Our marine survey group runs trials and seabed surveys from small boats and test tanks, and our own workshop builds and maintains the equipment. We need a torpedo-shaped autonomous underwater vehicle that works untethered and carries our instruments.

1. Build 12 a year.
2. Dive to 100 m in sea or fresh water. Work from -5 to 45 °C.
3. Cruise at 3 knots for 7 hours at a mean draw of 130 W. Give 90 N of thrust at rest. Our chargers suit 48 V packs; charge without opening the hull.
4. Fit a transport frame 2.4 m long, 400 mm wide and 450 mm high, with everything mounted. Weigh at most 50 kg.
5. Hang level from a crane on a two-leg sling. Any lifting fitting takes a proof load of 1,300 N.
6. Carry our acoustic modem transducer (65 mm across, 84 long, M10 stem, facing down), forward sonar (46 across, 32 long) and altimeter (32 across, 60 long, facing down). A self-contained logger, 40 across and 290 long, rides outside on some missions and must leave no holes behind.
7. At the surface, the top of the satellite antenna stands at least 80 mm above the water, also after an emergency ascent.
8. If the computer or main power fails, the vehicle comes up by itself and can still be called. Switched off on deck, it must be safe to handle.
9. Change between sea and fresh water on the quay, in steps of 60 g of lift or less, with no sealed joint opened.
10. Two people open it with hand tools to reach batteries and electronics, without hunting for plugs. A leak test comes before each dive.
11. Outside parts that steer it take 30 N sideways and are replaced without opening the hull.
12. Parts and labour, without instruments, radios and modem, should stay under €20,000 each.

**Design reasoning**

## Loads from 100 m and 3 knots

Stations x are in millimetres forward from the aft end.

- Sea pressure: 1,025 × 9.81 × 100 = 1.0 MPa.
- Drag at 1.54 m/s: 1,220 Pa × 0.0254 m² × 0.4 = 12 N. The coefficient, with mast and instruments, is assumed.
- Energy: 130 W × 7 h = 910 Wh.

## A 180 mm hull that parts in the middle

A 150 mm hull has less drag, but floating 44 kg takes about 44 / 17.7 = 2.5 m of it, and the flooded ends add to that, so it breaks the 2.4 m limit. At 180 mm the vehicle is 2,104 long, and a 100 × 54 battery fits under 150 mm trays.

One dry tube 1,558 long would save two joints. But a 67 mm flat for the transducer sinks 6.5 mm into a 180 cylinder, through a 5.5 mm wall. So a thick section, bored 144, sits between two tubes and carries transducer, charging port, vacuum port and anode. The vehicle also parts there.

The tubes are 6061 with 5.5 mm of wall. As a long tube this collapses at 2 × 69,000 / 0.91 × (5.5 / 174.5)³ = 4.7 MPa. Steel of the same wall would add about 22 kg and break the mass limit.

Each joint has two O-rings on a 169.9 spigot in a 170 bore, and eight M5 screws outside the seals. The bore steps to 172 under the screws, so the rings pass the holes untouched. Sea pressure pushes the joints shut.

Nose and tail cone are flooded, so thin nylon does there.

## Steering without crossing the motor leads

A swivelling thruster needs no fins, but its power leads would cross a moving joint. Two through-shafts, each turning a pair of fins, would collide on the hull's axis unless one pair stood further forward. Four separate fins, all at x 317, leave the middle free for the motor leads.

A servo directly on each shaft would take the place of the inner bush. Instead a standard 40 × 20 servo stands beside the shaft and drives it through 20 and 30 teeth of module 1.5. Two bushes 44 apart carry the fin, and a collar takes the sea's 79 N push. These servos cost far less than sealed actuators, which serves the price aim.

| | Fin | Propeller |
|---|---|---|
| Needed | 30 N × 14 mm + 0.2 N·m friction in collar and bushes = 0.6 N·m, plus seal drag | 90 N at rest: 154 W of ideal jet power |
| Drive | 1.0 N·m lasting; 2.5 N·m peak, from 2 × 1.5 less losses | 1 N·m at 3,000 rpm = 314 W |
| Gear | 133 N on a tooth at stall, about 46 MPa | none |
| Bearing and structure | 30 × 42 × 27 / 44 = 770 N·mm at the gear's cross hole, on 39 mm³: 20 MPa | 90 N + 79 N sea push on a 6000 bearing |

The fins turn at 333 / 1.5 = 222°/s. Pins stop them near ±35°, beyond the ±30° they use.

## Turning a shaft through the pressure wall

A lip seal alone is not made for 10 bar. A carbon and silicon carbide face seal, rated 16 bar at 3,600 rpm, takes the pressure; a grease chamber and a lip seal lie behind it. The motor stays dry in an aluminium can, cooled by water in the cone. The 108 propeller runs in a duct with 1.3 mm of tip gap.

## Floating slightly light, and coming back

A pumped buoyancy system could hover, but adds a pump, valves and a bladder. The brief asks for cruising, so the vehicle is trimmed about 0.85 kgf light and its fins hold it down. If all power fails, it rises.

A 1 kg steel weight adds 0.86 kgf of lift. It hangs on a 200 N permanent magnet, so it stays on when switched off between missions. Dropped on deck, by a vehicle switched off before its mission is ended, it could hit a foot. So the power board's monitor drops it unasked only if a depth reported in the last 10 s was over 5 m. On deck the sensor's error, 1 % of 30 bar, reads as 3 m at most, and the weather's air pressure adds 0.5 m. Nearer the surface than 5 m a failed vehicle keeps its weight: the tail board stops the thruster when commands cease, and the 0.85 kgf brings it up. A pulse cancels most of the magnet's pull, and a spring pushes with 0.8 N/mm × 50 mm = 40 N. A backup battery keeps modem, radio and release alive.

Between waters the lift changes by about 45 litres × 25 g = 1.1 kg. Twenty-four stainless plates of 50 g in water cover it, stacked in the flooded nose and in the cone's keel. Nylon spacers replace those taken out.

## Energy, instruments and leads

Two 48 V, 10.4 Ah packs give 998 Wh. Each has a 20 A fuse and an ideal diode. Charging is allowed only from 0 to 45 °C, so a vehicle at -5 °C must warm first.

Sonar and altimeter hang on a bracket in the nose. Tape and rope hold the logger, so the hull needs no holes for it. Tape over a joint would have to be cut to reach the screws, so both wraps lie between the forward tube's joints. Satellite antenna and compass sit in a head whose top is 150 above the hull; more would use up the frame's height.

Floating connectors mate as the middle joints close. No cable crosses a moving joint. Leads near the fin gears are tied to the wall between them.

## Pieces for twelve vehicles a year

Moulds would not pay at 12 a year, so complex wet shapes are printed; this too serves the price aim.

| Pieces | Material | Process, and what it asks |
|---|---|---|
| Hull tubes | 6061-T6 | Bored from tube; both are finished after welding, which distorts them |
| Tail housing, transducer section, fore bulkhead, bearing cup | 6061-T6 | Turned, then milled or drilled; the tail's inner seats are reached from its open end |
| Motor housing, bearing shield, seal cartridge, spinner | 6061-T6 | Turned; the housing's stator bore and spigot share a chucking, as do the shield's pilot and bearing seat |
| Mast post, foot, whip boss; bail | 6061-T6 | Turned; cut from plate and milled |
| Nose, cone, fins and their tips, propeller, duct, servo holder and plate, weight guide, trim cover and spacers, cradles | PA12 | Powder printed; play at fits |
| Antenna head and base | resin | Printed; passes radio |
| Shafts; trim plates | 316 | Turned and ground; laser cut |
| Gears, pinions | 42CrMo4 | Turned, hobbed |
| Fin bushes; rack discs | acetal | Turned; cut from sheet |
| Top rails, rack rings, bridges; keel rails | 6061-T6 | Laser cut, tapped or drilled; sawn from bar and drilled |
| Trays, nose bracket | 5052-H32 | Laser cut; bracket bent |
| Drop weight, ballast | S235 | Turned; sawn; both zinc plated |
| Ejector spring; circuit boards | 304; FR4 | Wound; etched |

Motor, servos, bearings, seals, batteries, converters, computers, sensors and connectors are bought.

## Building up and opening

1. Weld a bail to each rough-bored tube, and the mast seats to the main one, then finish their bores.
2. Fit ports, fin shafts, thruster and servo unit to the tail housing; add cone, duct and propeller.
3. Load both racks, bolt them to tail housing and fore bulkhead, and slide the tubes over.
4. Close the middle joints and draw a vacuum through the side port.
5. Fit nose sensors, trim plates, nose fairing, fins, logger and drop weight.

For service, eight screws part the bare joint behind the transducer, and two levers in its slots open it. Eight more at the tail free the main tube, whose two aerial leads are unplugged when it is half off. The forward tube's screws, eight at each end, lie bare too. One screw frees a fin.

## Check against the brief

| Need | Verdict |
|---|---|
| 1. 12 a year | Met: no piece needs a mould |
| 2. 100 m, -5 to 45 °C | To be tested. The main tube is only 3 mm thick at the mast seat, beside welds that soften it: 1.0 × 90 / 3 = 30 MPa there, and the bending at the seat's edge is to be worked out before release |
| 3. 3 knots, 7 h, 90 N | 998 / 130 = 7.7 h by calculation with new, warm packs; cold or aged ones may give less than 7 h. The packs need more capacity, set by discharging cold and aged ones; its mass must come off the 0.9 kg of ballast aft, a longer hull must float the rest, and the packs must be placed to keep it level. Endurance, drag and thrust to be tested. Charging port: met |
| 4. Frame and mass | Met as drawn: 2,104 × 332 × 407 mm; by estimate 44 kg in fresh water and 45 with the plates for the sea, to be weighed. The larger packs and longer hull must keep within the 296 mm and 5 kg left |
| 5. Lifting | To be proof loaded. Each bail's bar: 1,300 × 72 / 4 / 228 = 103 MPa. The main tube's bail is well aft of the balance point, and a rope round the smooth forward tube could slip and drop the vehicle, so that tube has a welded bail too. The middle between them lies an estimated 25 mm ahead of the balance point. On equal legs of 600 mm the hook is 590 above the hull's axis, so the vehicle hangs 25 / 590, or about 2°, off level: missed. The main tube's bail must move 50 mm aft, and its place be worked out again for the longer hull |
| 6. Instruments | Sizes: met. The sonar looks through the nylon nose, which is to be tested. The logger's tape is renewed each time |
| 7. Antenna 80 mm clear | To be tested: about 150 afloat, 105 after release. With much under 0.8 kgf of lift it would be awash, so lift is checked before a dive |
| 8. Comes up by itself | To be tested, mainly the magnet's remaining pull against 40 N. Safe on deck: the sensor reads at most 3 + 0.5 = 3.5 m there, and the weight drops unasked only over 5 m; the monitor's rule is to be tested too. The open switch cuts off thruster and servos. Calling: the backup's 29 Wh runs the 4 W radio for 7 h at most, less with the modem; that both answer with the computers dead has still to be shown |
| 9. Trim | Met: 50 g steps, no seal opened. The drop weight has to come out before the nose fairing |
| 10. Opening, leak test | Leak test: met. Opening: partly missed. The middle connectors part by themselves, and no tape covers a screw, but two aerial plugs must be pulled. The aerials must move to the transducer section, with coaxial contacts in its connectors, and their height, the hull's level and the room under the sling be worked out again |
| 11. Fins | 20 MPa in the shaft from the 30 N alone, by calculation, where 316 yields at about 200; the gear's push and the cross hole's notch must still be added; the nylon fin and the seal's drag are to be tested. Replacement from outside: met |
| 12. €20,000 | Not costed: parts and labour must be priced before the first build. Standard servos and printed nylon serve it |

Two trade-offs remain. The vehicle needs way on to dive or steer. Its centre of gravity is an estimated 9 mm below its centre of buoyancy, so 1 N·m of propeller torque heels it by about 15°.

Not yet in the model that follows:

- Larger packs in a longer hull, moved aerials and a moved bail: no vehicle is released without them.

design.py (build123d, millimetres) builds the pieces and their assembly, and ends with product, the parts list, where each made piece names the folder of its shop programs. Its other words: bodies: what moves as one, the first standing still; joins: how the copies of a body hold; joints: a tree, each at 0 in the pose drawn; couples: gears, screws, belts and cables; cables: drawn only; order: each copy with the way it comes from, and how far; show: about six seconds of the product at work; stands: false if it is held, hung or bolted down; in_place: wound, tied or threaded where it sits; yearly: how many are made in a year; spec: the ratings, loads, sizes and flows of such a product; drives: what moves each axis; balances: it walks, flies, swims or balances; tolerances: datums, sizes and fits that matter, by piece. Part 1 of 4:

FILE: design.py
"""Torpedo-shaped autonomous underwater vehicle: four all-moving fins and one ducted propeller.

x runs forward from the spinner's tip and starboard is -y. A roll is an angle about the hull's axis, from the top
toward starboard. A profile is a list of (place along the axis, diameter), with a radius where an arc leads there.
"""
import math
from collections import namedtuple

from build123d import *


# ---- Stations along the hull
AXIS_Z = 167
CONE_END_X, CONE_SEAM_X, FIN_X, TAIL_X, MAST_X, WHIP_X, BAIL_X = 98, 246, 317, 352, 540, 580, 734
SECTION_X, TRANSDUCER_X, FORWARD_X, BULKHEAD_X, NOSE_X, LENGTH = 1236, 1278, 1357, 1910, 1916, 2104
FOUR, DIAGONALS = (0, 90, 180, 270), (45, 135, 225, 315)
EIGHT = tuple(45 * k for k in range(8))
EIGHT_BETWEEN = tuple(roll + 22.5 for roll in EIGHT)

# ---- Screw threads and their holes
PITCH = {3: 0.5, 4: 0.7, 5: 0.8, 6: 1, 10: 1.5}
CLEAR = {3: 3.4, 4: 4.5, 5: 5.5, 10: 10.5}
SINK = 0.3  # countersunk heads lie this far under the surface
SUNK_HEAD = {3: 6.72, 4: 8.96, 5: 11.2}  # ISO 10642
COUNTERSINK = {size: head + 2 * SINK for size, head in SUNK_HEAD.items()}
CAP_HEAD = {3: 5.5, 4: 7}  # ISO 4762
HULL_THREAD, FACE_THREAD, SHORT_THREAD = 7.5, 11.5, 8.5  # depths of blind threads
KEY_D, KEY_L, KEY_IN, KEY_HOLE_D, KEY_HOLE_L = 4, 10, 6, 3.97, 6.5  # ISO 2338 pins that clock a joint


def ring(x, r, rolls, facing=0):
    """Places round the X axis. Their z points outward, or forward (facing 1) or aft (-1)."""
    return [Pos(x, 0, 0) * Rot(roll, 0, 0) * Pos(0, 0, r) * Rot(0, 90 * facing, 0) for roll in rolls]


def facing(x, spots, way):
    """Places at (y, z) on a face across X. Their z points forward (way 1) or aft (-1)."""
    return [Pos(x, y, z) * Rot(0, 90 * way, 0) for y, z in spots]


# ---- Hull tubes and their joints: bores of 170 H8 on spigots with two O-rings of 3.53 cord each
HULL_D, TUBE_BORE, SEAL_BORE, SPIGOT_D, SPIGOT_BORE = 180, 169, 170, 169.9, 144
HULL_R = HULL_D / 2
TUBE_STOCK_BORE = 165  # the tubes are bored right through, so that the seal bores clean up in any extrusion
SPIGOT, SCREW_SETBACK = 42, 12
LONG_SPIGOT, LONG_SETBACK = 86, 56
SCREW_BORE, SCREW_LAND_D = 172, 171.8  # a step under the screws, so that the O-rings pass their holes untouched
LEAD, LEAD_D = 2.75, 2  # 20 degree lead-in for the O-rings
GROOVE_D, GROOVE_W, GROOVES_FROM_END = 164.4, 4.8, (8, 16.5)
HULL_RING, STRETCHED_CORD = (158.34, 3.53), 3.46  # AS568-259, stretched 3.8 % on a root of h9
KEY_AT, KEY_ROLL, KEY_NOTCH_L, KEY_NOTCH_W = 16, 270, 18.5, 4.1  # a pin enters the tube's notch before an O-ring touches
PRY_ROLLS, PRY_W, PRY_DEPTH, MOUTH_CUT = (0, 180), 18, 3, 5.5  # slots for two levers in each tube mouth
MAIN_L, FORWARD_L, SECTION_L = SECTION_X - TAIL_X, BULKHEAD_X - FORWARD_X, FORWARD_X - SECTION_X


def spigot(shoulder, way, length=SPIGOT, setback=SCREW_SETBACK):
    """A spigot, from its shoulder to its end."""
    return [(shoulder + way * x, d) for x, d in ((0, SCREW_LAND_D), (setback + 6.5, SCREW_LAND_D), (setback + 7.5, SPIGOT_D),
                                                 (length - LEAD, SPIGOT_D), (length, SPIGOT_D - LEAD_D))]


def spigot_seat(mouth, way, length=SPIGOT, setback=SCREW_SETBACK):
    """The bore that takes it, from the tube's mouth inward."""
    return [(mouth + way * x, d) for x, d in ((0, SCREW_BORE + 1), (0.5, SCREW_BORE), (setback + 8, SCREW_BORE), (setback + 8 + LEAD, SEAL_BORE),
                                              (length + 2, SEAL_BORE), (length + 4, TUBE_BORE))]


def key_seat(shoulder, way):
    return ring(shoulder + way * KEY_AT, SCREW_LAND_D / 2, [KEY_ROLL])


AFT_SEAT, MAIN_FORE_SEAT, FORWARD_FORE_SEAT = spigot_seat(0, 1), spigot_seat(MAIN_L, -1, LONG_SPIGOT, LONG_SETBACK), spigot_seat(FORWARD_L, -1)
MAIN_OUTSIDE, MAIN_INSIDE = [(0, HULL_D), (MAIN_L, HULL_D)], AFT_SEAT + MAIN_FORE_SEAT[::-1]
FORWARD_OUTSIDE, FORWARD_INSIDE = [(0, HULL_D), (FORWARD_L, HULL_D)], AFT_SEAT + FORWARD_FORE_SEAT[::-1]
MAIN_SCREWS = ring(SCREW_SETBACK, HULL_R, EIGHT_BETWEEN) + ring(MAIN_L - LONG_SETBACK, HULL_R, EIGHT)
FORWARD_SCREWS = ring(SCREW_SETBACK, HULL_R, EIGHT_BETWEEN) + ring(FORWARD_L - SCREW_SETBACK, HULL_R, EIGHT_BETWEEN)
FACE_SCREW_R, RACK_ROLLS = 77, (80, 135, 225, 280)  # on the spigots' end faces

# ---- Transducer section, from its aft shoulder
SECTION_END = SECTION_L + SPIGOT
SECTION_OUTSIDE = [*spigot(0, -1, LONG_SPIGOT, LONG_SETBACK)[::-1], (0, HULL_D), (SECTION_L, HULL_D), *spigot(SECTION_L, 1)]
SECTION_INSIDE = [(-LONG_SPIGOT, SPIGOT_BORE + 2), (1 - LONG_SPIGOT, SPIGOT_BORE), (SECTION_END - 1, SPIGOT_BORE), (SECTION_END, SPIGOT_BORE + 2)]
SECTION_GROOVES = [x - LONG_SPIGOT for x in GROOVES_FROM_END] + [SECTION_END - x for x in GROOVES_FROM_END]
SECTION_SCREWS = ring(-LONG_SETBACK, SCREW_LAND_D / 2, EIGHT) + ring(SECTION_L + SCREW_SETBACK, SCREW_LAND_D / 2, EIGHT_BETWEEN)
SECTION_KEYS = key_seat(0, -1) + key_seat(SECTION_L, 1)
BRIDGE_ROLLS = (-65, 65)  # a connector bridge is screwed to each end face
SECTION_BRIDGE_SCREWS = ring(-LONG_SPIGOT, FACE_SCREW_R, BRIDGE_ROLLS, -1) + ring(SECTION_END, FACE_SCREW_R, BRIDGE_ROLLS, 1)
TRANSDUCER_D, TRANSDUCER_H, TRANSDUCER_SEAT_D, TRANSDUCER_SEAT_R, STEM_D, STEM_L = 65, 84, 67, 83, 10, 12
TRANSDUCER_SEAT = ring(TRANSDUCER_X - SECTION_X, TRANSDUCER_SEAT_R, [180])[0]
TRANSDUCER_RING = (40, 2.5)
# On its port side, reached without opening anything: charging port, vacuum port and anode
SIDE_PORTS_AT, SIDE_PORT_R, SIDE_PORT_SEAT_D = (19, 51), 81, 28
ANODE_AT, ANODE_SEAT_R, ANODE_SEAT_D, ANODE_D, ANODE_T = 92, 87, 41, 40, 10
SIDE_PORTS = [ring(x, SIDE_PORT_R, [KEY_ROLL])[0] for x in SIDE_PORTS_AT]
ANODE_SEAT = ring(ANODE_AT, ANODE_SEAT_R, [KEY_ROLL])[0]

# ---- Ports: M10 bulkhead fittings with a face O-ring
# Their inboard ends pass the core hole of 8.5: the switch has a JST PH plug, the depth sensor a JST GH, whip and transducer MMCX plugs;
# the leads of the connectors and the charging port end in crimped contacts, which click into their housings once the port is in.
PORT_THREAD, PORT_HEAD_D, PORT_SHANK, PORT_RING = 10, 18, 19, (12, 1.5)
FACE_SQUEEZE = 0.76  # depth of a face groove over the cord

# ---- Fore bulkhead, from its shoulder
BULKHEAD_FLANGE, BULKHEAD_BACK, BULKHEAD_FACE, BULKHEAD_END = NOSE_X - BULKHEAD_X, -6, 10, 26
NOSE_SEAT_D, NOSE_RING_BORE, NOSE_SCREW_AT, NOSE_ROLLS = 171.4, 150, 12, tuple(range(0, 360, 60))
BULKHEAD_OUTSIDE = [*spigot(0, -1)[::-1], (0, HULL_D), (BULKHEAD_FLANGE, HULL_D),
                    (BULKHEAD_FLANGE, NOSE_SEAT_D), (BULKHEAD_END - 1, NOSE_SEAT_D), (BULKHEAD_END, NOSE_SEAT_D - 2)]
BULKHEAD_AFT_HOLLOW = [(-SPIGOT, SPIGOT_BORE + 2), (1 - SPIGOT, SPIGOT_BORE), (BULKHEAD_BACK, SPIGOT_BORE)]
BULKHEAD_FORE_HOLLOW = [(BULKHEAD_FACE, NOSE_RING_BORE), (BULKHEAD_END - 1, NOSE_RING_BORE), (BULKHEAD_END, NOSE_RING_BORE + 2)]
BULKHEAD_GROOVES = [x - SPIGOT for x in GROOVES_FROM_END]
BULKHEAD_SCREWS, BULKHEAD_KEYS = ring(-SCREW_SETBACK, SCREW_LAND_D / 2, EIGHT_BETWEEN), key_seat(0, -1)
BULKHEAD_RACK_SCREWS = ring(-SPIGOT, FACE_SCREW_R, RACK_ROLLS, -1)
BULKHEAD_NOSE_SCREWS = ring(BULKHEAD_FLANGE + NOSE_SCREW_AT, NOSE_SEAT_D / 2, NOSE_ROLLS)
FORE_PORTS = ring(BULKHEAD_FACE, 52, (-40, 40, -70), 1)  # sonar, altimeter, magnet
CONNECTOR_H, WET_PLUG_D = 20, 13

# ---- Flooded nose, from its base. Curves are Bezier points (x, radius).
NOSE_L, NOSE_WALL, NOSE_BORE, NOSE_BORE_L = LENGTH - NOSE_X, 3.5, 172, 22
NOSE_CURVE = [(0, HULL_R), (110, HULL_R), (NOSE_L, 44), (NOSE_L, 0)]
NOSE_ROOM = [(NOSE_BORE_L, NOSE_BORE / 2), (116, 82), (NOSE_L - NOSE_WALL, 39), (NOSE_L - NOSE_WALL, 0)]
NOSE_SCREWS = ring(NOSE_SCREW_AT, HULL_R - 0.1, NOSE_ROLLS)
VENT_D, NOSE_VENT_AT = 4, 30
# Sensor bracket and what it carries, from the bulkhead's face
BRACKET_X, BRACKET_T, BRACKET_W, BRACKET_BEND = BULKHEAD_X + BULKHEAD_FACE, 4, 44, 5
BRACKET_TOP, SHELF_Z, BRACKET_REACH, BRACKET_BOTTOM = 56, 15, 122, -22
BRACKET_FEET = [(y, z) for y in (-13, 13) for z in (36, 48)]
WEIGHT_AT, WEIGHT_D, WEIGHT_L, MAGNET_D, MAGNET_H, MAGNET_LEAD_Y = 47, 48, 70, 40, 25, 13
WEIGHT_OUTSIDE = [(0, WEIGHT_D - 4), (2, WEIGHT_D), (WEIGHT_L - 0.5, WEIGHT_D), (WEIGHT_L, WEIGHT_D - 1)]
PULLER_THREAD, PULLER_DEPTH = 6, 12  # a screw in the weight's underside pulls it off by hand
GUIDE_BORE, GUIDE_WALL, GUIDE_GAP, GUIDE_VENT_D = 50, 3, 1, 8  # leads the weight out at any pitch and roll
MAGNET_Z = SHELF_Z - GUIDE_WALL
EJECTOR_D, EJECTOR_WIRE, EJECTOR_COILS, EJECTOR_FREE = 46.5, 2.5, 5, 75  # pushes with 40 N, more than the pulsed magnet keeps
ALTIMETER_AT, ALTIMETER_D, ALTIMETER_L, ALTIMETER_SCREW_Y, ALTIMETER_TURN = 94, 32, 60, 11, 45
ALTIMETER_SCREWS = [Pos(ALTIMETER_AT, 0) * Rot(0, 0, ALTIMETER_TURN) * Pos(0, y) for y in (-ALTIMETER_SCREW_Y, ALTIMETER_SCREW_Y)]
# The leads of magnet and altimeter end in moulded plugs, and slide into open slots from the bracket's edges: (x, y, direction, width)
LEAD_SLOTS = [(WEIGHT_AT, MAGNET_LEAD_Y, 90, 10), (ALTIMETER_AT, 0, 180 + ALTIMETER_TURN, 6)]
SONAR_Z, SONAR_D, SONAR_L, SONAR_SCREW_Y, WINDOW_PLAY = -6, 46, 32, 14, 3

# ---- Tail: one arc from the hull to the cone's end. Housing and cone are measured from the housing's shoulder.
TAPER_R = 604


def taper_d(x):
    """The tail's diameter at x from the shoulder."""
    return HULL_D - 2 * (TAPER_R - math.sqrt(TAPER_R ** 2 - x ** 2))


CONE_END, CONE_SEAM, FIN_AT = CONE_END_X - TAIL_X, CONE_SEAM_X - TAIL_X, FIN_X - TAIL_X
CONE_SEAT_D, CONE_SEAT_L, AFT_WALL, MOTOR_PORT_D = 152, 4, 20, 68
TAIL_FACE = CONE_SEAM - CONE_SEAT_L
TAIL_FLOOR = TAIL_FACE + AFT_WALL
CUP_SEAT, CUP_SEAT_D, CUP_SCREW_R = TAIL_FLOOR - 2, 104, 47.5  # a recess that centres the bearing cup
TAIL_OUTSIDE = [(TAIL_FACE, CONE_SEAT_D - 1), (TAIL_FACE + 0.5, CONE_SEAT_D), (CONE_SEAM, CONE_SEAT_D), (CONE_SEAM, taper_d(CONE_SEAM)),
                (0, HULL_D, TAPER_R), *spigot(0, 1)]
TAIL_INSIDE = [(TAIL_FACE, MOTOR_PORT_D + 1.1), (TAIL_FACE + 1.5, MOTOR_PORT_D), (CUP_SEAT, MOTOR_PORT_D), (CUP_SEAT, CUP_SEAT_D),
               (TAIL_FLOOR - 0.5, CUP_SEAT_D), (TAIL_FLOOR, CUP_SEAT_D + 1), (TAIL_FLOOR, SPIGOT_BORE), (SPIGOT - 1, SPIGOT_BORE), (SPIGOT, SPIGOT_BORE + 2)]
TAIL_GROOVES = [SPIGOT - x for x in GROOVES_FROM_END]
TAIL_SCREWS = ring(SCREW_SETBACK, SCREW_LAND_D / 2, EIGHT_BETWEEN)
TAIL_CUP_SCREWS, TAIL_RACK_SCREWS = ring(CUP_SEAT, CUP_SCREW_R, DIAGONALS, 1), ring(SPIGOT, FACE_SCREW_R, RACK_ROLLS, 1)
TAIL_KEYS = key_seat(0, 1) + ring(CUP_SEAT, CUP_SCREW_R, [0], 1)
MOTOR_SCREW_R, CONE_SCREW_R, AFT_PORT_R = 39.5, 50, 59
TAIL_MOTOR_SCREWS, TAIL_CONE_SCREWS = ring(TAIL_FACE, MOTOR_SCREW_R, FOUR, -1), ring(TAIL_FACE, CONE_SCREW_R, EIGHT_BETWEEN, -1)
AFT_PORTS = ring(TAIL_FACE, AFT_PORT_R, (45, -45, 90), -1)  # magnetic switch, depth sensor, relief valve
CONE_WALL, CONE_LIP, CONE_PLAY, LUG_T, LUG_W, LUG_FROM, LUG_TO = 3.5, 4, 0.6, 8, 11, 45.5, 77
CONE_VENTS = ring(TAIL_FACE - 6, taper_d(TAIL_FACE - 6) / 2, (0, 180))  # let the air out and the water drain
SLOT_W, SLOT_FROM, SLOT_TO, SLOT_L = 8.5, 38, 54.5, 60  # flood slots, through which the cone's screws are driven

# ---- Trim: two stacks of plates in the flooded nose and two in the cone's keel, changed without opening a seal
# A steel plate weighs 50 g in water and a nylon spacer nothing. All the steel is in for the sea; in fresh water spacers take its place.
TRIM_L, TRIM_W, TRIM_T, TRIM_NARROW, TRIM_TAPER, TRIM_HOLE = 56, 42, 4, 16, 40, (18, 25.5)
NOSE_STACK, NOSE_SPACERS, NOSE_TRIM_Y, NOSE_TRIM_Z = 7, 1, 29, 5  # on the bulkhead's face, each side of the weight's guide
NOSE_TRIM_SCREWS = facing(BULKHEAD_FACE, [(side * (NOSE_TRIM_Y + TRIM_HOLE[1]), NOSE_TRIM_Z - TRIM_HOLE[0]) for side in (-1, 1)], 1)
TAIL_STACK, WELL_X, WELL_Z, WELL_PLAY, WELL_WALL = 6, 228 - TAIL_X, -32.5, 0.5, 3  # the well's fore edge, and its roof
WELL_ROOF, ROOF_GAP, MOTOR_ROOM_D, COVER_SEAT, COVER_Z = 7, 24, 64, 5, WELL_Z - TAIL_STACK * TRIM_T
WELL_SCREWS = [Pos(WELL_X - TRIM_HOLE[0], side * (WELL_PLAY + TRIM_HOLE[1]), WELL_Z) * Rot(180, 0, 0) for side in (-1, 1)]
WELL_INSERT_D, WELL_INSERT_L = 5, 6

# ---- Thruster, from the spinner's tip
BEARING_BORE, BEARING_D, BEARING_W = 10, 26, 8  # 6000 bearings, k5 on the shaft and H7 in their seats; the aft one locates the shaft
JOURNAL_D, SEAL_LAND_D = BEARING_BORE + 0.004, BEARING_BORE - 0.03  # a journal is drawn in the middle of k5
NECK_X, NECK_D, NECK_BORE, AFT_BEARING_X, CAN_X, CAN_D, MOTOR_FLANGE_D, MOTOR_FLANGE_T = 72, 44, 22, 98, 162, 60, 88, 8
MOTOR_FACE_X, MOTOR_SPIGOT_D, MOTOR_END_X = TAIL_X + TAIL_FACE, MOTOR_PORT_D - 0.06, 258
MOTOR_FLANGE_X, BEARING_SEAT_X = MOTOR_FACE_X - MOTOR_FLANGE_T, AFT_BEARING_X + BEARING_W
MOTOR_GROOVES, MOTOR_GROOVE_D, MOTOR_GROOVE_W, MOTOR_RING = (247.5, 252.5), 64.8, 2.7, (64, 2)
# Shaft seals: a mechanical face seal takes the sea's pressure; behind it lie a grease chamber and a lip seal
SEAL_HEAD_X, SEAL_HEAD_D, SEAL_FACE_X, SEAL_SEAT_D, SEAL_SEAT_L = 62, 20, 77, 21, 5  # EN 12756, 10 shaft
LIP_SEAL_X, LIP_SEAL_D, LIP_SEAL_W, CARTRIDGE_BORE, CARTRIDGE_RELIEF_D = 88, 17, 5, 12, 21.5
CLIP_BORE, CLIP_BORE_END, CLIP_GROOVE_D, CLIP_GROOVE_W, CLIP_T = 27, 81, 28.4, 1.3, 1.2  # DIN 472; the O-rings pass its groove untouched
SHAFT_GROOVE_D, SHAFT_GROOVE_W, SHAFT_CLIP_T = 9.6, 1.1, 1  # DIN 471
CARTRIDGE_D, CARTRIDGE_GROOVES, CARTRIDGE_RING = BEARING_D - 0.05, (86, 90.5), (23, 1.5)
SMALL_GROOVE_W, SMALL_GROOVE_DEPTH = 2, 1.2  # for O-rings of 1.5 cord, from the bore
CARTRIDGE_OUTSIDE = [(SEAL_FACE_X, CLIP_BORE - 0.1), (CLIP_BORE_END - 0.5, CLIP_BORE - 0.1), (CLIP_BORE_END, CARTRIDGE_D),
                     (AFT_BEARING_X - 0.5, CARTRIDGE_D), (AFT_BEARING_X, CARTRIDGE_D - 1)]
CARTRIDGE_INSIDE = [(SEAL_FACE_X, SEAL_SEAT_D + 0.8), (SEAL_FACE_X + 1, SEAL_SEAT_D), (SEAL_FACE_X + SEAL_SEAT_L, SEAL_SEAT_D),
                    (SEAL_FACE_X + SEAL_SEAT_L, LIP_SEAL_D + 0.8), (SEAL_FACE_X + SEAL_SEAT_L + 1, LIP_SEAL_D),
                    (LIP_SEAL_X + LIP_SEAL_W, LIP_SEAL_D), (LIP_SEAL_X + LIP_SEAL_W, CARTRIDGE_BORE),
                    (AFT_BEARING_X - 2, CARTRIDGE_BORE), (AFT_BEARING_X - 2, CARTRIDGE_RELIEF_D), (AFT_BEARING_X, CARTRIDGE_RELIEF_D)]
STATOR_X, STATOR_D, STATOR_L, STATOR_BORE, WINDING_D, WINDING_L, ROTOR_D, ROTOR_SEAT_D = 180, 50, 50, 30, 46, 8, 29, 14
MOTOR_OUTSIDE = [(NECK_X, NECK_D - 1), (NECK_X + 0.5, NECK_D), (CAN_X - 14, NECK_D), (CAN_X, CAN_D), (MOTOR_FLANGE_X, CAN_D),
                 (MOTOR_FLANGE_X, MOTOR_FLANGE_D - 1), (MOTOR_FLANGE_X + 0.5, MOTOR_FLANGE_D), (MOTOR_FACE_X, MOTOR_FLANGE_D),
                 (MOTOR_FACE_X, MOTOR_SPIGOT_D), (MOTOR_END_X - 1.5, MOTOR_SPIGOT_D), (MOTOR_END_X, MOTOR_SPIGOT_D - 1.1)]
MOTOR_INSIDE = [(NECK_X, CLIP_BORE + 0.8), (NECK_X + 1, CLIP_BORE), (CLIP_BORE_END, CLIP_BORE), (CLIP_BORE_END + 1.5, BEARING_D),
                (BEARING_SEAT_X, BEARING_D), (BEARING_SEAT_X, NECK_BORE),
                (STATOR_X - 12, NECK_BORE), (STATOR_X - 12, STATOR_D - 2), (STATOR_X, STATOR_D - 2), (STATOR_X, STATOR_D),
                (MOTOR_END_X - 0.5, STATOR_D), (MOTOR_END_X, STATOR_D + 1)]
DUCT_SCREW_R, SHIELD_SCREW_R = 17.5, 28.5
MOTOR_FLANGE_SCREWS, DUCT_SCREWS = ring(MOTOR_FLANGE_X, MOTOR_SCREW_R, FOUR, -1), ring(NECK_X, DUCT_SCREW_R, FOUR, -1)
SHIELD_SCREWS = ring(MOTOR_END_X, SHIELD_SCREW_R, FOUR, 1)
SHIELD_D, SHIELD_T, SHIELD_PILOT_D, FORE_BEARING_X, END_PLAY = 65, 5, STATOR_D - 0.03, 250, 1.5  # the fore bearing floats on a wave spring
SHIELD_FROM, SHIELD_TO = FORE_BEARING_X - MOTOR_END_X, SHIELD_T
SHIELD_OUTSIDE = [(SHIELD_FROM, SHIELD_PILOT_D - 1), (SHIELD_FROM + 0.5, SHIELD_PILOT_D), (0, SHIELD_PILOT_D), (0, SHIELD_D),
                  (SHIELD_TO - 0.5, SHIELD_D), (SHIELD_TO, SHIELD_D - 1)]
SHIELD_INSIDE = [(SHIELD_FROM, BEARING_D + 1), (SHIELD_FROM + 0.5, BEARING_D), (END_PLAY, BEARING_D), (END_PLAY, NECK_BORE), (SHIELD_TO, NECK_BORE)]
SHIELD_HOLES, WIRE_HOLE_D, WIRE_BUSH_BORE = ring(SHIELD_T, SHIELD_SCREW_R, FOUR, 1), 8, 6.6
SHIELD_WIRE_HOLES = ring(SHIELD_T, 19, (-45, 45), 1)
SHAFT_X, SHAFT_D, PROP_BORE, PROP_X, PROP_END_X, DRIVE_PIN_X, PIN_D, DRIVE_PIN_L = 33, 16, 8, 36, 60, 57, 3, 20
SHAFT_THREAD, ROTOR_JOURNAL_D = 12.5, ROTOR_SEAT_D - 0.04  # room for retaining compound
SEAL_LAND_END = AFT_BEARING_X - 3
SHAFT_OUTSIDE = [(SHAFT_X, PROP_BORE - 1.05), (SHAFT_X + 0.5, PROP_BORE - 0.05), (SEAL_HEAD_X, PROP_BORE - 0.05), (SEAL_HEAD_X, SEAL_LAND_D - 0.6),
                 (SEAL_HEAD_X + 1, SEAL_LAND_D), (SEAL_LAND_END, SEAL_LAND_D), (SEAL_LAND_END + 1, JOURNAL_D), (BEARING_SEAT_X, JOURNAL_D),
                 (BEARING_SEAT_X, ROTOR_SEAT_D), (BEARING_SEAT_X + 3, ROTOR_SEAT_D), (BEARING_SEAT_X + 4, SHAFT_D), (STATOR_X, SHAFT_D),
                 (STATOR_X, ROTOR_JOURNAL_D), (FORE_BEARING_X - 1, ROTOR_JOURNAL_D), (FORE_BEARING_X, ROTOR_JOURNAL_D - 0.8),
                 (FORE_BEARING_X, JOURNAL_D), (MOTOR_END_X - 0.5, JOURNAL_D), (MOTOR_END_X, JOURNAL_D - 1)]
HUB_D, SPINNER_SEAT_X, PRINT_PLAY = 46, 4, 0.3
SPINNER_END_X = PROP_X - PRINT_PLAY  # the spinner seats on the shaft's end, and its screw does not squeeze the nylon hub
SPINNER_OUTSIDE = [(SPINNER_SEAT_X, 11), (SPINNER_END_X, HUB_D, 70)]
SPINNER_INSIDE = [(SPINNER_SEAT_X, CLEAR[4]), (SHAFT_X, CLEAR[4]), (SHAFT_X, PROP_BORE), (SPINNER_END_X, PROP_BORE)]
PROP_D, PROP_PITCH, BLADES = 108, 95, 3
BLADE_ROWS = [(17, 24, 5.5), (26, 33, 4.6), (36, 42, 3.6), (46, 46, 2.8), (55, 40, 2.2)]  # radius, chord, thickness
DUCT_AFT_X, DUCT_FORE_X, DUCT_THROAT_X, DUCT_THROAT_R = 31, 86, 62, PROP_D / 2 + 1.3
DUCT_SKIN = [(DUCT_AFT_X, 59), (55, 62), (78, 63.5), (84, 63), (DUCT_FORE_X, 60.5), (83, 58), (74, 56), (DUCT_THROAT_X, DUCT_THROAT_R)]  # (x, radius)
DUCT_HUB_X, DUCT_HUB_END, DUCT_HUB_D, DUCT_HUB_END_D, DUCT_SCREW_X = 61.5, CONE_END_X - 0.5, 47, 64, NECK_X - 7
STRUT_X, STRUT_CHORD, STRUT_T, STRUT_TO, DUCT_HUB_BORE = 73, 20, 5, 59, SEAL_HEAD_D + 3

# ---- Fin drive, four alike. z is the distance from the hull's axis, x is from the fin's shaft
FIN_RANGE, FIN_STOP = 30, 35
STOCK_D, BUSH_BORE, BUSH_D, BUSH_L, BUSH_FLANGE_D, BUSH_FLANGE_T = 10, 10.15, 16, 7, 20, 1.5  # the bush closes by 0.1 as it is pressed in
FIN_SEAT_R, FIN_SEAT_D, GLAND_D, GLAND_L, LAND_D = 85.5, 21, 14.5, 3, 10.3
BUSH_LEAD, BUSH_MOUTH_D, GLAND_LEAD, GLAND_MOUTH_D = 0.8, 16.6, 1.8, 15.8  # 20 degree lead-ins; the X-ring measures 15.44 outside
GLAND = [(-BUSH_L - GLAND_L, GLAND_D), (-BUSH_L, GLAND_D), (GLAND_LEAD - BUSH_L, GLAND_MOUTH_D), (GLAND_LEAD - BUSH_L, BUSH_D),
         (-BUSH_LEAD, BUSH_D), (0, BUSH_MOUTH_D), (0, FIN_SEAT_D), (6, FIN_SEAT_D)]
INNER_FLAT_R, INNER_FLAT_W, INNER_FLAT_CORNER, INNER_FLAT_PAST = 72.4, 20, 10, 11
WASHER_BORE, WASHER_D, WASHER_T, COLLAR_D, COLLAR_T, FIN_PLAY = 9, 18, 1, 16, 2, 0.15
COLLAR_R, STOCK_END_R, TANG_R, TANG_W, FIN_SCREW_R = FIN_SEAT_R + BUSH_FLANGE_T, 118, 96, 6, 104
MODULE, PINION_TEETH, GEAR_TEETH, BACKLASH, GEAR_R, GEAR_FACE = 1.5, 20, 30, 0.15, 53.5, 6
GEAR_CENTRES = MODULE * (PINION_TEETH + GEAR_TEETH) / 2
GEAR_HUB_D, GEAR_L, GEAR_SCREW_R = 20, INNER_FLAT_R - WASHER_T - 2 * FIN_PLAY - GEAR_R, 65.3
GEAR_TIP_D, PINION_TIP_D = MODULE * (GEAR_TEETH + 2), MODULE * (PINION_TEETH + 2)
STOP_PIN_AT, STOP_PIN_D, STOP_PIN_L, STOP_PIN_HOLE_D = 15, 5, 12, 4.97  # the timing mark too: it points forward as the centred servo goes into mesh
# Inboard of its seal the shaft steps down on a 15 degree cone, so that its cross hole passes the X-ring untouched
STEP_D, STEP_FROM, STEP_TO, STOCK_START_R = 8, 71.2, 74.9, 34.5
STOCK_SIZE, STEP_SIZE = STOCK_D - 0.02, STEP_D - 0.02
STOCK_OUTSIDE = [(STOCK_START_R, STEP_SIZE - 1), (STOCK_START_R + 1, STEP_SIZE), (STEP_FROM, STEP_SIZE), (STEP_TO, STOCK_SIZE),
                 (COLLAR_R, STOCK_SIZE), (COLLAR_R, COLLAR_D), (COLLAR_R + COLLAR_T, COLLAR_D),
                 (COLLAR_R + COLLAR_T, STOCK_SIZE), (STOCK_END_R - 0.5, STOCK_SIZE), (STOCK_END_R, STOCK_SIZE - 1)]
# The bearing cup, from the tail housing's shoulder: it carries the inner bush of each fin, and the servo holder on its rim
CUP_D, CUP_BORE, CUP_FOOT_D, CUP_FOOT_T, CUP_RIM = 82, MOTOR_PORT_D, CUP_SEAT_D - 0.1, 5, 10
CUP_NOTCH_W, CUP_NOTCH_R = KEY_D + 0.02, 44.5  # the pilot centres the cup, and its pin only clocks it, in a radial notch
CUP_END, HOLDER_SCREW_R = FIN_AT + CUP_RIM, (CUP_D + CUP_BORE) / 4
CUP_OUTSIDE = [(CUP_SEAT, CUP_FOOT_D - 0.6), (CUP_SEAT + 0.3, CUP_FOOT_D), (CUP_SEAT + CUP_FOOT_T, CUP_FOOT_D), (CUP_SEAT + CUP_FOOT_T, CUP_D),
               (CUP_END, CUP_D)]
CUP_INSIDE = [(CUP_SEAT, CUP_BORE), (CUP_END - 0.4, CUP_BORE), (CUP_END, CUP_BORE + 0.8)]
CUP_BUSHES, CUP_HOLDER_SCREWS = ring(FIN_AT, CUP_D / 2, FOUR), ring(CUP_END, HOLDER_SCREW_R, DIAGONALS, 1)
INNER_BUSH_D, INNER_BUSH_L, INNER_BUSH_FLANGE = 10, 6.5, (15, 1)  # ISO 3547 flanged bush for a shaft of 8
BUSH_SIZE = BUSH_D + 0.09
BUSH_OUTSIDE = [(-BUSH_L, GLAND_D - 0.3), (GLAND_LEAD + 0.7 - BUSH_L, BUSH_SIZE), (0, BUSH_SIZE), (0, BUSH_FLANGE_D),
                (BUSH_FLANGE_T, BUSH_FLANGE_D)]  # its nose lies in the gland's lead-in
BUSH_INSIDE = [(-BUSH_L, BUSH_BORE), (BUSH_FLANGE_T - 0.3, BUSH_BORE), (BUSH_FLANGE_T, BUSH_BORE + 0.6)]
GEAR_OUTSIDE = [(0, GEAR_TIP_D), (GEAR_FACE, GEAR_TIP_D), (GEAR_FACE, GEAR_HUB_D), (GEAR_L - 0.4, GEAR_HUB_D), (GEAR_L, GEAR_HUB_D - 0.8)]
GEAR_INSIDE = [(0, STEP_D), (GEAR_L - 0.4, STEP_D), (GEAR_L, STEP_D + 0.8)]
GEAR_SCREW_SEAT = facing(GEAR_HUB_D / 2, [(0, GEAR_SCREW_R - GEAR_R)], 1)[0]
PINION_BORE, HORN_D, HORN_T, HORN_BOSS_D, HORN_R, HORN_SCREW_R, HORN_SCREWS = 8, 22, 4.5, 9, 48, 53, [(0, -8), (0, 8)]
PINION_OUTSIDE = [(0, PINION_TIP_D), (GEAR_FACE, PINION_TIP_D)]
# Standard-size servo: case 40 x 20, lug holes 48 x 10, 25-tooth spline of 5.9
SERVO_R, SERVO_L, SERVO_W, SERVO_BELOW, SERVO_ABOVE, SERVO_DOME, SERVO_MIDDLE = 38.5, 40, 20, 27, 7, 9, 10
LUG_SPAN, SERVO_LUG_T, SPLINE_D, SPLINE_TEETH, SPLINE_TOP_R, SERVO_LEAD_R = 54, 2.5, 5.9, 25, 51.5, 15
SERVO_HOLES = [(SERVO_MIDDLE + x, y) for x in (-24, 24) for y in (-5, 5)]
BOOT, BOOT_FROM = (5, 6, 4), SERVO_MIDDLE - SERVO_L / 2  # the lead leaves by a rubber boot, low on the end nearest the shaft
# The servos slide in from the fore end, boot first, and a plate closes their pockets. Each is set to a gauge from the holder's seat
# before its screws are tightened: that sets the gears' centres
HOLDER_ARM, HOLDER_D, HOLDER_FLANGE_T, HOLDER_TUNNEL, POCKET_PLAY, SERVO_PILOT_D, SERVO_PILOT_L = 28, 84, 9, 24, 0.6, 2.3, 9
POCKET_FROM, POCKET_TO = (GEAR_CENTRES + SERVO_MIDDLE + side * (SERVO_L + POCKET_PLAY) / 2 for side in (-1, 1))
BOOT_WINDOW_FROM, BOOT_WINDOW_W, BOOT_WINDOW_R = 15, 8, 20  # room for the boot, and for its lead to turn back between the servos
PLATE_T, PLATE_GRIP, PLATE_BOSS_D, PLATE_SCREW_AT = 9, 3, 9, (15.5, 33)
PLATE_SCREWS = [arm * facing(POCKET_TO, [PLATE_SCREW_AT], 1)[0] for arm in ring(0, 0, FOUR)]
HOLDER_PILOT_D, HOLDER_PILOT_L, WINDOW_R, WINDOW_D = CUP_BORE - PRINT_PLAY, 3, 25.5, 12
CHEEK_SPAN, CHEEK_TOP, CHEEK_GAP = 42, 52, 2 * STOP_PIN_AT * math.sin(math.radians(FIN_STOP)) + STOP_PIN_D
# Fin: sections as (z, leading edge, trailing edge, thickness)
FIN_ROOT, FIN_TIP, FIN_GAP = (80, 51, -61, 17), (166, 17, -61, 9), 1
BLADE_TOP, BLADE_CORNER = 148, ((-64, 113), (-44, 136), (-1.5, 148))
STOCK_BOSS = (21, 10, 132)  # diameter at the root and at its end, and where it ends
TRAILING_T = 1.4
INSERT_AF, INSERT_LENGTH, FIN_ACCESS_D = 5.5, 25, 6.8
PEGS, PEG_D, PEG_HOLE_D, PEG_L = (-4, 10), 3.5, 4.2, 8

# ---- Mast, whip and bail
# The mast plugs into a welded foot and the whip screws into a welded boss, both from outside
MAST_SEAT_R, MAST_SEAT_D, WHIP_SEAT_R, WHIP_SEAT_D, PILOT_PLAY = 87.5, 41, 88.8, 27, 0.2
POST_D, POST_TOP_R, POST_SPIGOT_D, POST_BORE, MAST_LEAD_D = 26, 200, 20, 8, 4  # the lead is potted in, so a broken head floods nothing
FOOT_D, FOOT_H, FOOT_PILOT_D, FOOT_PILOT_L, FOOT_BORE, FOOT_STEP_D, FOOT_STEP_L = 40, 32, 24, 3, 16, 17, 11
FOOT_OUTSIDE = [(-FOOT_PILOT_L, FOOT_PILOT_D - 1), (0.5 - FOOT_PILOT_L, FOOT_PILOT_D), (0, FOOT_PILOT_D), (0, FOOT_D), (4, FOOT_D), (17, POST_D, -16),
                (FOOT_H, POST_D)]
FOOT_INSIDE = [(-FOOT_PILOT_L, FOOT_BORE), (FOOT_H - FOOT_STEP_L - 1.5, FOOT_BORE), (FOOT_H - FOOT_STEP_L, FOOT_STEP_D),
               (FOOT_H - 0.5, FOOT_STEP_D), (FOOT_H, FOOT_STEP_D + 1)]
POST_L, BASE_T, PLUG_L, PLUG_D, POST_GROOVES, POST_RING = POST_TOP_R - MAST_SEAT_R - FOOT_H, 10, 30, FOOT_BORE - 0.05, (-24, -18), (13, 1.5)
POST_OUTSIDE = [(-PLUG_L, PLUG_D - 1), (1.4 - PLUG_L, PLUG_D), (-FOOT_STEP_L, PLUG_D), (1 - FOOT_STEP_L, FOOT_STEP_D - 0.1), (0, FOOT_STEP_D - 0.1),
                (0, POST_D), (POST_L, POST_D), (POST_L, POST_SPIGOT_D), (POST_L + BASE_T - 0.5, POST_SPIGOT_D), (POST_L + BASE_T, POST_SPIGOT_D - 1)]
MAST_SCREW_Z, MAST_SCREW_L, MAST_SCREW_TIP_R, MAST_DIMPLE_D = -5, 6, 6.8, 4.1  # holds the post in, and the head fore and aft
MAST_DIMPLE = Pos(0, MAST_SCREW_TIP_R, MAST_SCREW_Z) * Rot(-90, 0, 0)
HEAD_L, HEAD_W, HEAD_H, HEAD_AT, HEAD_CORNER, HEAD_EDGE = 123, 50, 40, -28.5, 20, 4
HEAD_WALL, HEAD_RIM, BASE_GAP, GLUE_GAP, ANTENNA, ANTENNA_AT = 7, 4.5, 0.4, 0.15, (56, 30, 20), -48
COMPASS, COMPASS_AT = (12, 12, 4), 17.5  # in the head, far from the packs and their currents
BOSS_D, BOSS_H, BOSS_PILOT_D, BOSS_PILOT_L = 26, 8, 20, 4  # its face stands clear of the fillet, and is cut after welding
BOSS_OUTSIDE = [(-BOSS_PILOT_L, BOSS_PILOT_D - 1), (0.5 - BOSS_PILOT_L, BOSS_PILOT_D), (0, BOSS_PILOT_D), (0, BOSS_D), (BOSS_H, BOSS_D)]
WHIP_FOOT_D, WHIP_FOOT_H, WHIP_D, WHIP_TIP_D, WHIP_TIP_L, WHIP_H = 23, 46, 4, 9, 22, 143
WHIP_FLATS, WHIP_FLATS_Z = 21, (3, 12)
# (x, radius of the seat, its diameter, diameter of the pilot)
WELDED_SEATS = ((MAST_X - TAIL_X, MAST_SEAT_R, MAST_SEAT_D, FOOT_PILOT_D), (WHIP_X - TAIL_X, WHIP_SEAT_R, WHIP_SEAT_D, BOSS_PILOT_D))
BAIL_T, BAIL_EDGE, FORE_BAIL_X = 12, 4, 1480
BAIL_HALF = [(67, 0, 0), (44, 42, 50), (36, 30, 26), (50, 12, 9), (36, 0, 0)]  # heel, shoulder, eye, ankle, toe: (x, height, radius)

# ---- Racks. u runs from the seat of a rack's end ring into the hull
MAIN_RACK_X, FORE_RACK_X = TAIL_X + SPIGOT, BULKHEAD_X - SPIGOT
RING_T, RING_BORE, DISC_D, DISC_T, RAIL, RAIL_PLAY = 6, 112, 167, 10, 10, 0.4
BEAM_T, BEAM_H, BEAM_SCREW_PITCH = 8, 40, 28  # the top rails are deep, and carry a loaded rack while its tube is off
BEAM_SLOT, BEAM_SLOT_PITCH, FIRST_BEAM_SLOT = (60, 16), 70, 70
TOP_RAILS, KEEL_RAILS = [(-65, -18), (65, -18)], [(-25.3, -68), (25.3, -68)]  # (y, z)
RAIL_SCREWS = facing(0, [(y, z + dz) for y, z in TOP_RAILS for dz in (-BEAM_SCREW_PITCH / 2, BEAM_SCREW_PITCH / 2)] + KEEL_RAILS, -1)
DECK_Z, KEEL_Z = TOP_RAILS[0][1] + BEAM_H / 2, KEEL_RAILS[0][1] + RAIL / 2
DISC_MOUTH, DISC_SILL, DISC_WINDOW, DISC_WINDOW_Z, SET_SCREW_L = 104, 1, (96, 44), -31, 12
DISC_SCREWS = [Pos(DISC_T / 2, side * (TOP_RAILS[1][0] + BEAM_T / 2 + SET_SCREW_L), TOP_RAILS[1][1] + BEAM_SCREW_PITCH / 2) * Rot(-90 * side, 0, 0)
               for side in (-1, 1)]
END_MOUTH, END_SILL, END_WINDOW, END_WINDOW_Z = 70, 60, (96, 70), -18  # an end disc is screwed to the ends of a rack's rails
END_SCREWS = facing(DISC_T, TOP_RAILS + KEEL_RAILS, 1)
# One multipole connector at each end of the transducer section mates as that joint closes, after its key pin has entered.
# The live side is the socket. Its halves sit on an end disc and on a bridge across the spigot, and float to take up the hull's tolerances.
BUS_Z, BUS_W, BUS_H, BUS_REAR, BUS_FLANGE_T, BUS_EAR_Y, BUS_EAR_D, BUS_FLOAT = 39, 90, 16, 9, 3, 52, 10, 2
BUS_GAP, BRIDGE_T, BRIDGE_Z, TONGUE = 10, 6, (20, 58), (10, 84, 10)
BUS_SPAN, BUS_SCREWS = DISC_T + BUS_GAP + BRIDGE_T, facing(0, [(-BUS_EAR_Y, BUS_Z), (BUS_EAR_Y, BUS_Z)], -1)
BUS_WINDOW = BUS_W + 2 * BUS_FLOAT, BUS_H + 2 * BUS_FLOAT, 4
BRIDGE_SCREWS, BRIDGES_X = ring(BRIDGE_T, FACE_SCREW_R, BRIDGE_ROLLS, 1), (SECTION_X - LONG_SPIGOT, SECTION_X + SECTION_END)
# Its cables, by (y, diameter)
TRUNKS = {"pack": (40, 6), "supply": (30, 4), "transducer": (20, 4), "charge": (10, 5), "net": (0, 4), "backup": (-10, 4), "release": (-28, 3),
          "heat": (-34, 3), "leak": (-40, 3)}
PACK_L, PACK_W, PACK_H, PACK_LEAD_Z = 330, 100, 54, -23
CRADLE_WALL, CRADLE_END, CRADLE_CUP, CRADLE_FOOT, CRADLE_FOOT_T, CRADLE_SCREW_AT, CRADLE_SLOT = 3, 4, 24, 22, 6, 14, 8.5
PAD_L, PAD_W, PAD_T, PAD_GAP = 16, 40, 6, 4.5  # foam over, beside and at the ends of a pack: room for its tolerance and swelling
PACK_Z, PAD_AT = KEEL_Z + CRADLE_WALL + PACK_H / 2, PAD_L / 2 - CRADLE_CUP
CRADLE_PADS = [place for side in (-1, 1) for place in (
    Pos(PAD_AT, side * (PAD_W / 2 + 2), PACK_Z + PACK_H / 2 + PAD_GAP),
    Pos(PAD_AT, side * (PACK_W / 2 + PAD_GAP), PACK_Z) * Rot(-90 * side, 0, 0),
    Pos(0, side * (PACK_W - PAD_L) / 2, PACK_Z) * Plane.YZ.location)]
BALLAST_L, BALLAST_W, BALLAST_H, BALLAST_PITCH, FIRST_BALLAST_HOLE = 90, 40, 16, 50, 37
TRAY_W, TRAY_T, TRAY_SCREW_IN, STANDOFF_D, STANDOFF_L, BOARD_T = 150, 3, 12, 4.2, 8, 1.6
PACK_HOLE_X, PACK_HOLE_Y, PACK_HOLE_D = 1446, 7, 20
TRAY_Z, BOARD_Z = DECK_Z + TRAY_T, DECK_Z + STANDOFF_L
PROBE, PROBE_Z, TAIL_PROBE_Z = (4, 18, 12), -72, -62
# The leads of switch, depth sensor and leak probe are tied to the tail housing's wall, midway between the gears
TIE_XS, TIE_ROLLS, TIED_LEAD_R = (288, 364), (45, -45, -135), 68
TIE_MOUNT_W, TIE_MOUNT_H, TIE_W, TIE_T, TIE_BORE = 12.5, 3, 2.5, 1, 3
Rack = namedtuple("Rack", "x way length pack trays ballast")  # all but x and way in u
MAIN_RACK = Rack(MAIN_RACK_X, 1, BRIDGES_X[0] - BUS_SPAN - MAIN_RACK_X, 366, ((44, 318), (336, 710)), (62, 162))
FORE_RACK = Rack(FORE_RACK_X, -1, FORE_RACK_X - BUS_SPAN - BRIDGES_X[1], 68, ((18, 442),), ())
MIDDLE_DISC_AT = 322  # on the main rack
RACKS = (MAIN_RACK, FORE_RACK)

# ---- Electronics on the trays. Sockets face up and lie at (x, y) from a unit's middle
Unit = namedtuple("Unit", "x y length width height cased sockets")
TAIL_BOARD = Unit(476, 0, 64, 84, 7, False, {
    "upper": (-24, 8), "starboard": (-24, -24), "lower": (-24, -8), "port": (-24, 24),
    "depth": (-4, 35), "supply": (23, -22), "bus": (24, -6), "driver": (24, 22)})
DRIVER = Unit(565, 36, 80, 44, 24, True, {"motor": (-30, 8), "hall": (-30, -4), "command": (-18, -14), "supply": (30, 0)})
SERVO_CONVERTER = Unit(565, -36, 64, 44, 20, True, {"in": (22, -12), "out": (-22, 0), "out 2": (-8, 12), "out 3": (22, 13)})
CHOPPER = Unit(660, 48, 56, 26, 20, True, {"in": (16, 0), "out": (-16, 0)})
RADIO = Unit(665, 0, 85, 56, 10, False, {"mast": (-28, -8), "whip": (-16, 8), "net": (28, -10), "supply": (18, -21)})
COMPUTER = Unit(780, 0, 85, 56, 18, False, {"supply": (30, 16), "net": (30, -14), "a": (-30, 14), "b": (-30, -14), "c": (12, 22), "d": (12, -22)})
SWITCH = Unit(856, -28, 46, 46, 6, False, {"supply": (12, 10), "computer": (-12, 8), "radio": (-12, -8), "payload": (12, -8)})
FAN = Unit(856, 32, 40, 40, 20, True, {"supply": (12, -14)})
CONVERTER = SERVO_CONVERTER._replace(x=926, y=0)
POWER_BOARD = Unit(1037, 0, 130, 116, 14, False, {
    "pack 1": (58, -20), "charge": (58, TRUNKS["charge"][0]), "pack 2": (58, TRUNKS["pack"][0]),
    "driver": (-58, 32), "instruments": (-58, 0), "servos": (-58, -18), "switch": (-44, -52), "backup": (-33, -52), "radio": (-22, -52),
    "release": (-11, -52), "heat 1": (11, -52), "heat 2": (21, -52), "leak aft": (31, -52), "leak fore": (41, -52), "data": (58, -40)})
PACK_FUSE = Unit(1530, 48, 32, 16, 14, True, {"in": (9, 0), "out": (-9, 0)})
MODEM = Unit(1523, 0, 120, 70, 16, False, {"transducer": (-40, 20), "supply": (46, 6), "serial": (46, -14)})
PAYLOAD_COMPUTER = COMPUTER._replace(x=1636)
INERTIAL_UNIT = Unit(1720, 0, 44, 36, 20, True, {"serial": (-12, 8)})
BACKUP = Unit(1802, 0, 70, 60, 24, True, {"in": (-25, 22), "through": (-25, 12), "modem": (-25, 1), "out": (-25, -10)})
DESICCANT, DESICCANT_AT = (60, 30, 12), (1720, -45)

TRAY_UNITS = ((TAIL_BOARD, DRIVER, SERVO_CONVERTER, CHOPPER, RADIO), (COMPUTER, SWITCH, FAN, CONVERTER, POWER_BOARD),
              (PACK_FUSE, MODEM, PAYLOAD_COMPUTER, INERTIAL_UNIT, BACKUP))
UNITS = [unit for units in TRAY_UNITS for unit in units]
TRAYS = [sorted(rack.x + rack.way * u for u in tray) for rack in RACKS for tray in rack.trays]  # from x, to x
EAR, EAR_T, PLUG, PLUG_H, BOARD_CORNER, BOARD_HOLE_D, BOARD_HOLE_IN = 9, 2, (9, 7), 7, 3, 3.2, 4.5

# Two tape wraps and a rope hold the logger, clear of the forward tube's screws and bail. A wrap's turns are drawn as one smooth skin
LOGGER_X, LOGGER_D, LOGGER_L, LOGGER_TIP_D, LOGGER_TIP_L, TAPE_T = 1477, 40, 230, 24, 60, 0.8
LOGGER_R = HULL_R + LOGGER_D / 2
ROUND_LOGGER = (LOGGER_R + LOGGER_D / 2, LOGGER_D / 2)
TAPE_XS, TAPE_W = (1556, 1656), 50
ROPE_X, ROPE_D, KNOT_D, KNOT_ROLL = 1631, 10, 22, 48


# ======== Shared sketches and features
def half_section(outside, inside=None, plane=Plane.XY):
    """What a lathe sees: the face between two profiles, along the plane's x."""
    inside = inside or [(outside[0][0], 0), (outside[-1][0], 0)]
    loop = [*outside, *(point[:2] for point in reversed(inside)), outside[0]]
    with BuildSketch(plane) as section:
        with BuildLine():
            for a, b in zip(loop, loop[1:]):
                ends = (a[0], a[1] / 2), (b[0], b[1] / 2)
                RadiusArc(*ends, b[2]) if len(b) > 2 else Line(*ends)
        make_face()
    return section.sketch


def round_piece(outside, inside=None, axis=Axis.Z):
    with BuildPart() as piece:
        revolve(half_section(outside, inside, Plane.ZX if axis == Axis.Z else Plane.XY), axis)
    return piece.part


def grooves(middles, root_d, width, outer_d=HULL_D):
    with BuildSketch() as section:
        with Locations(*[(x, root_d / 2) for x in middles]):
            Rectangle(width, (outer_d - root_d) / 2, align=(Align.CENTER, Align.MIN))
    return section.sketch


def tapped(places, size, depth):
    """Blind threads, drilled two pitches deeper."""
    with Locations(*places):
        CounterBoreHole((size - PITCH[size]) / 2, size / 2, depth, depth + 2 * PITCH[size])


def drilled(places, d, depth):
    with Locations(*places):
        Hole(d / 2, depth)


def countersunk(places, size, depth):
    with Locations(*places), Locations((0, 0, 0.5)):
        CounterSinkHole(CLEAR[size] / 2, COUNTERSINK[size] / 2 + 0.5, depth + 0.5, 90)


def rod(d, low, high, mode=Mode.ADD):
    """A cylinder along z."""
    with Locations((0, 0, low)):
        Cylinder(d / 2, high - low, align=(Align.CENTER, Align.CENTER, Align.MIN), mode=mode)


def block(x, y, z, mode=Mode.ADD):
    """A box between pairs of limits."""
    with Locations((sum(x) / 2, sum(y) / 2, sum(z) / 2)):
        Box(x[1] - x[0], y[1] - y[0], z[1] - z[0], mode=mode)


def both(size):
    return -size / 2, size / 2


def across(places):
    """The (y, z) of places, for a sketch on a plane across X."""
    return [(place.position.Y, place.position.Z) for place in places]


def involute_wheel(teeth):
    """A 20 degree spur gear with a tooth on +x."""
    pitch_r, pressure = MODULE * teeth / 2, math.radians(20)
    base_r, root_r, tip_r = pitch_r * math.cos(pressure), pitch_r - 1.25 * MODULE, pitch_r + MODULE

    def half_angle(r):
        lean = math.acos(min(base_r / r, 1))
        return (math.pi * MODULE / 2 - BACKLASH) / (2 * pitch_r) + math.tan(pressure) - pressure - math.tan(lean) + lean

    def polar(r, angle):
        return r * math.cos(angle), r * math.sin(angle)

    flank = [root_r + (tip_r - root_r) * k / 6 for k in range(7)]
    with BuildSketch() as wheel:
        with BuildLine():
            for k in range(teeth):
                middle, step = 2 * math.pi * k / teeth, 2 * math.pi / teeth
                rising = [polar(r, middle - half_angle(r)) for r in flank]
                falling = [polar(r, middle + half_angle(r)) for r in reversed(flank)]
                Spline(*rising)
                ThreePointArc(rising[-1], polar(tip_r, middle), falling[0])
                Spline(*falling)
                ThreePointArc(falling[-1], polar(root_r, middle + step / 2), polar(root_r, middle + step - half_angle(root_r)))
        make_face()
    return wheel.sketch


def foil(plane, leading, trailing, thickness, edge=TRAILING_T):
    """A symmetric NACA four-digit section along the plane's x, with a blunt trailing edge."""
    def half(s):
        return 5 * thickness * (0.2969 * math.sqrt(s) - 0.126 * s - 0.3516 * s ** 2 + 0.2843 * s ** 3 - 0.1036 * s ** 4) + edge / 2 * s ** 2
    side = [(leading + (trailing - leading) * s, half(s)) for s in (0.012, 0.05, 0.12, 0.25, 0.42, 0.6, 0.8, 1)]
    with BuildSketch(plane) as section:
        with BuildLine():
            Spline(*reversed(side), (leading, 0), *[(x, -y) for x, y in side])
            Line((trailing, -edge / 2), (trailing, edge / 2))
        make_face()
    return section.sketch


# ======== Hull
def mouth_slots(length):
    """The key's notch and the pry slots at both ends of a tube."""
    with BuildSketch(*[Plane(place) for x in (0, length) for place in ring(x, HULL_R, [KEY_ROLL])]) as notches:
        SlotOverall(2 * KEY_NOTCH_L, KEY_NOTCH_W)
    with BuildSketch(*[Plane(place) for x in (0, length) for place in ring(x, HULL_R, PRY_ROLLS)]) as slots:
        SlotOverall(PRY_W, 2 * PRY_DEPTH, rotation=90)
    return [*notches.sketch.faces(), *slots.sketch.faces()]


def make_main_tube():
    with BuildPart() as tube:
        revolve(half_section(MAIN_OUTSIDE, MAIN_INSIDE), Axis.X)
        extrude(mouth_slots(MAIN_L), MOUTH_CUT, both=True, mode=Mode.SUBTRACT)
        countersunk(MAIN_SCREWS, 5, 8)
        for x, seat_r, seat_d, pilot_d in WELDED_SEATS:
            with Locations((x, 0, HULL_R)):
                CounterBoreHole((pilot_d + PILOT_PLAY) / 2, seat_d / 2, HULL_R - seat_r, 10)
    return tube.part


def make_forward_tube():
    with BuildPart() as tube:
        revolve(half_section(FORWARD_OUTSIDE, FORWARD_INSIDE), Axis.X)
        extrude(mouth_slots(FORWARD_L), MOUTH_CUT, both=True, mode=Mode.SUBTRACT)
        countersunk(FORWARD_SCREWS, 5, 8)
    return tube.part


def make_transducer_section():
    with BuildPart() as section:
        revolve(half_section(SECTION_OUTSIDE, SECTION_INSIDE), Axis.X)
        revolve(grooves(SECTION_GROOVES, GROOVE_D, GROOVE_W), Axis.X, mode=Mode.SUBTRACT)
        for seats, d in (([TRANSDUCER_SEAT], TRANSDUCER_SEAT_D), (SIDE_PORTS, SIDE_PORT_SEAT_D), ([ANODE_SEAT], ANODE_SEAT_D)):
            with Locations(*seats):
                rod(d, 0, 10, Mode.SUBTRACT)
        drilled([TRANSDUCER_SEAT, *SIDE_PORTS], PORT_THREAD, 15)
        tapped([*SECTION_SCREWS, ANODE_SEAT], 5, HULL_THREAD)
        tapped(SECTION_BRIDGE_SCREWS, 4, FACE_THREAD)
        drilled(SECTION_KEYS, KEY_HOLE_D, KEY_HOLE_L)
    return section.part


def make_fore_bulkhead():
    with BuildPart() as bulkhead:
        revolve(half_section(BULKHEAD_OUTSIDE), Axis.X)
        for hollow in (BULKHEAD_AFT_HOLLOW, BULKHEAD_FORE_HOLLOW):
            revolve(half_section(hollow), Axis.X, mode=Mode.SUBTRACT)
        revolve(grooves(BULKHEAD_GROOVES, GROOVE_D, GROOVE_W), Axis.X, mode=Mode.SUBTRACT)
        tapped(BULKHEAD_SCREWS, 5, HULL_THREAD)
        tapped(BULKHEAD_RACK_SCREWS, 4, FACE_THREAD)
        tapped(facing(BULKHEAD_FACE, BRACKET_FEET, 1) + NOSE_TRIM_SCREWS, 4, SHORT_THREAD)
        drilled(BULKHEAD_KEYS, KEY_HOLE_D, KEY_HOLE_L)
        drilled(BULKHEAD_NOSE_SCREWS, 4, 14)
        drilled(FORE_PORTS, PORT_THREAD, 20)
    return bulkhead.part
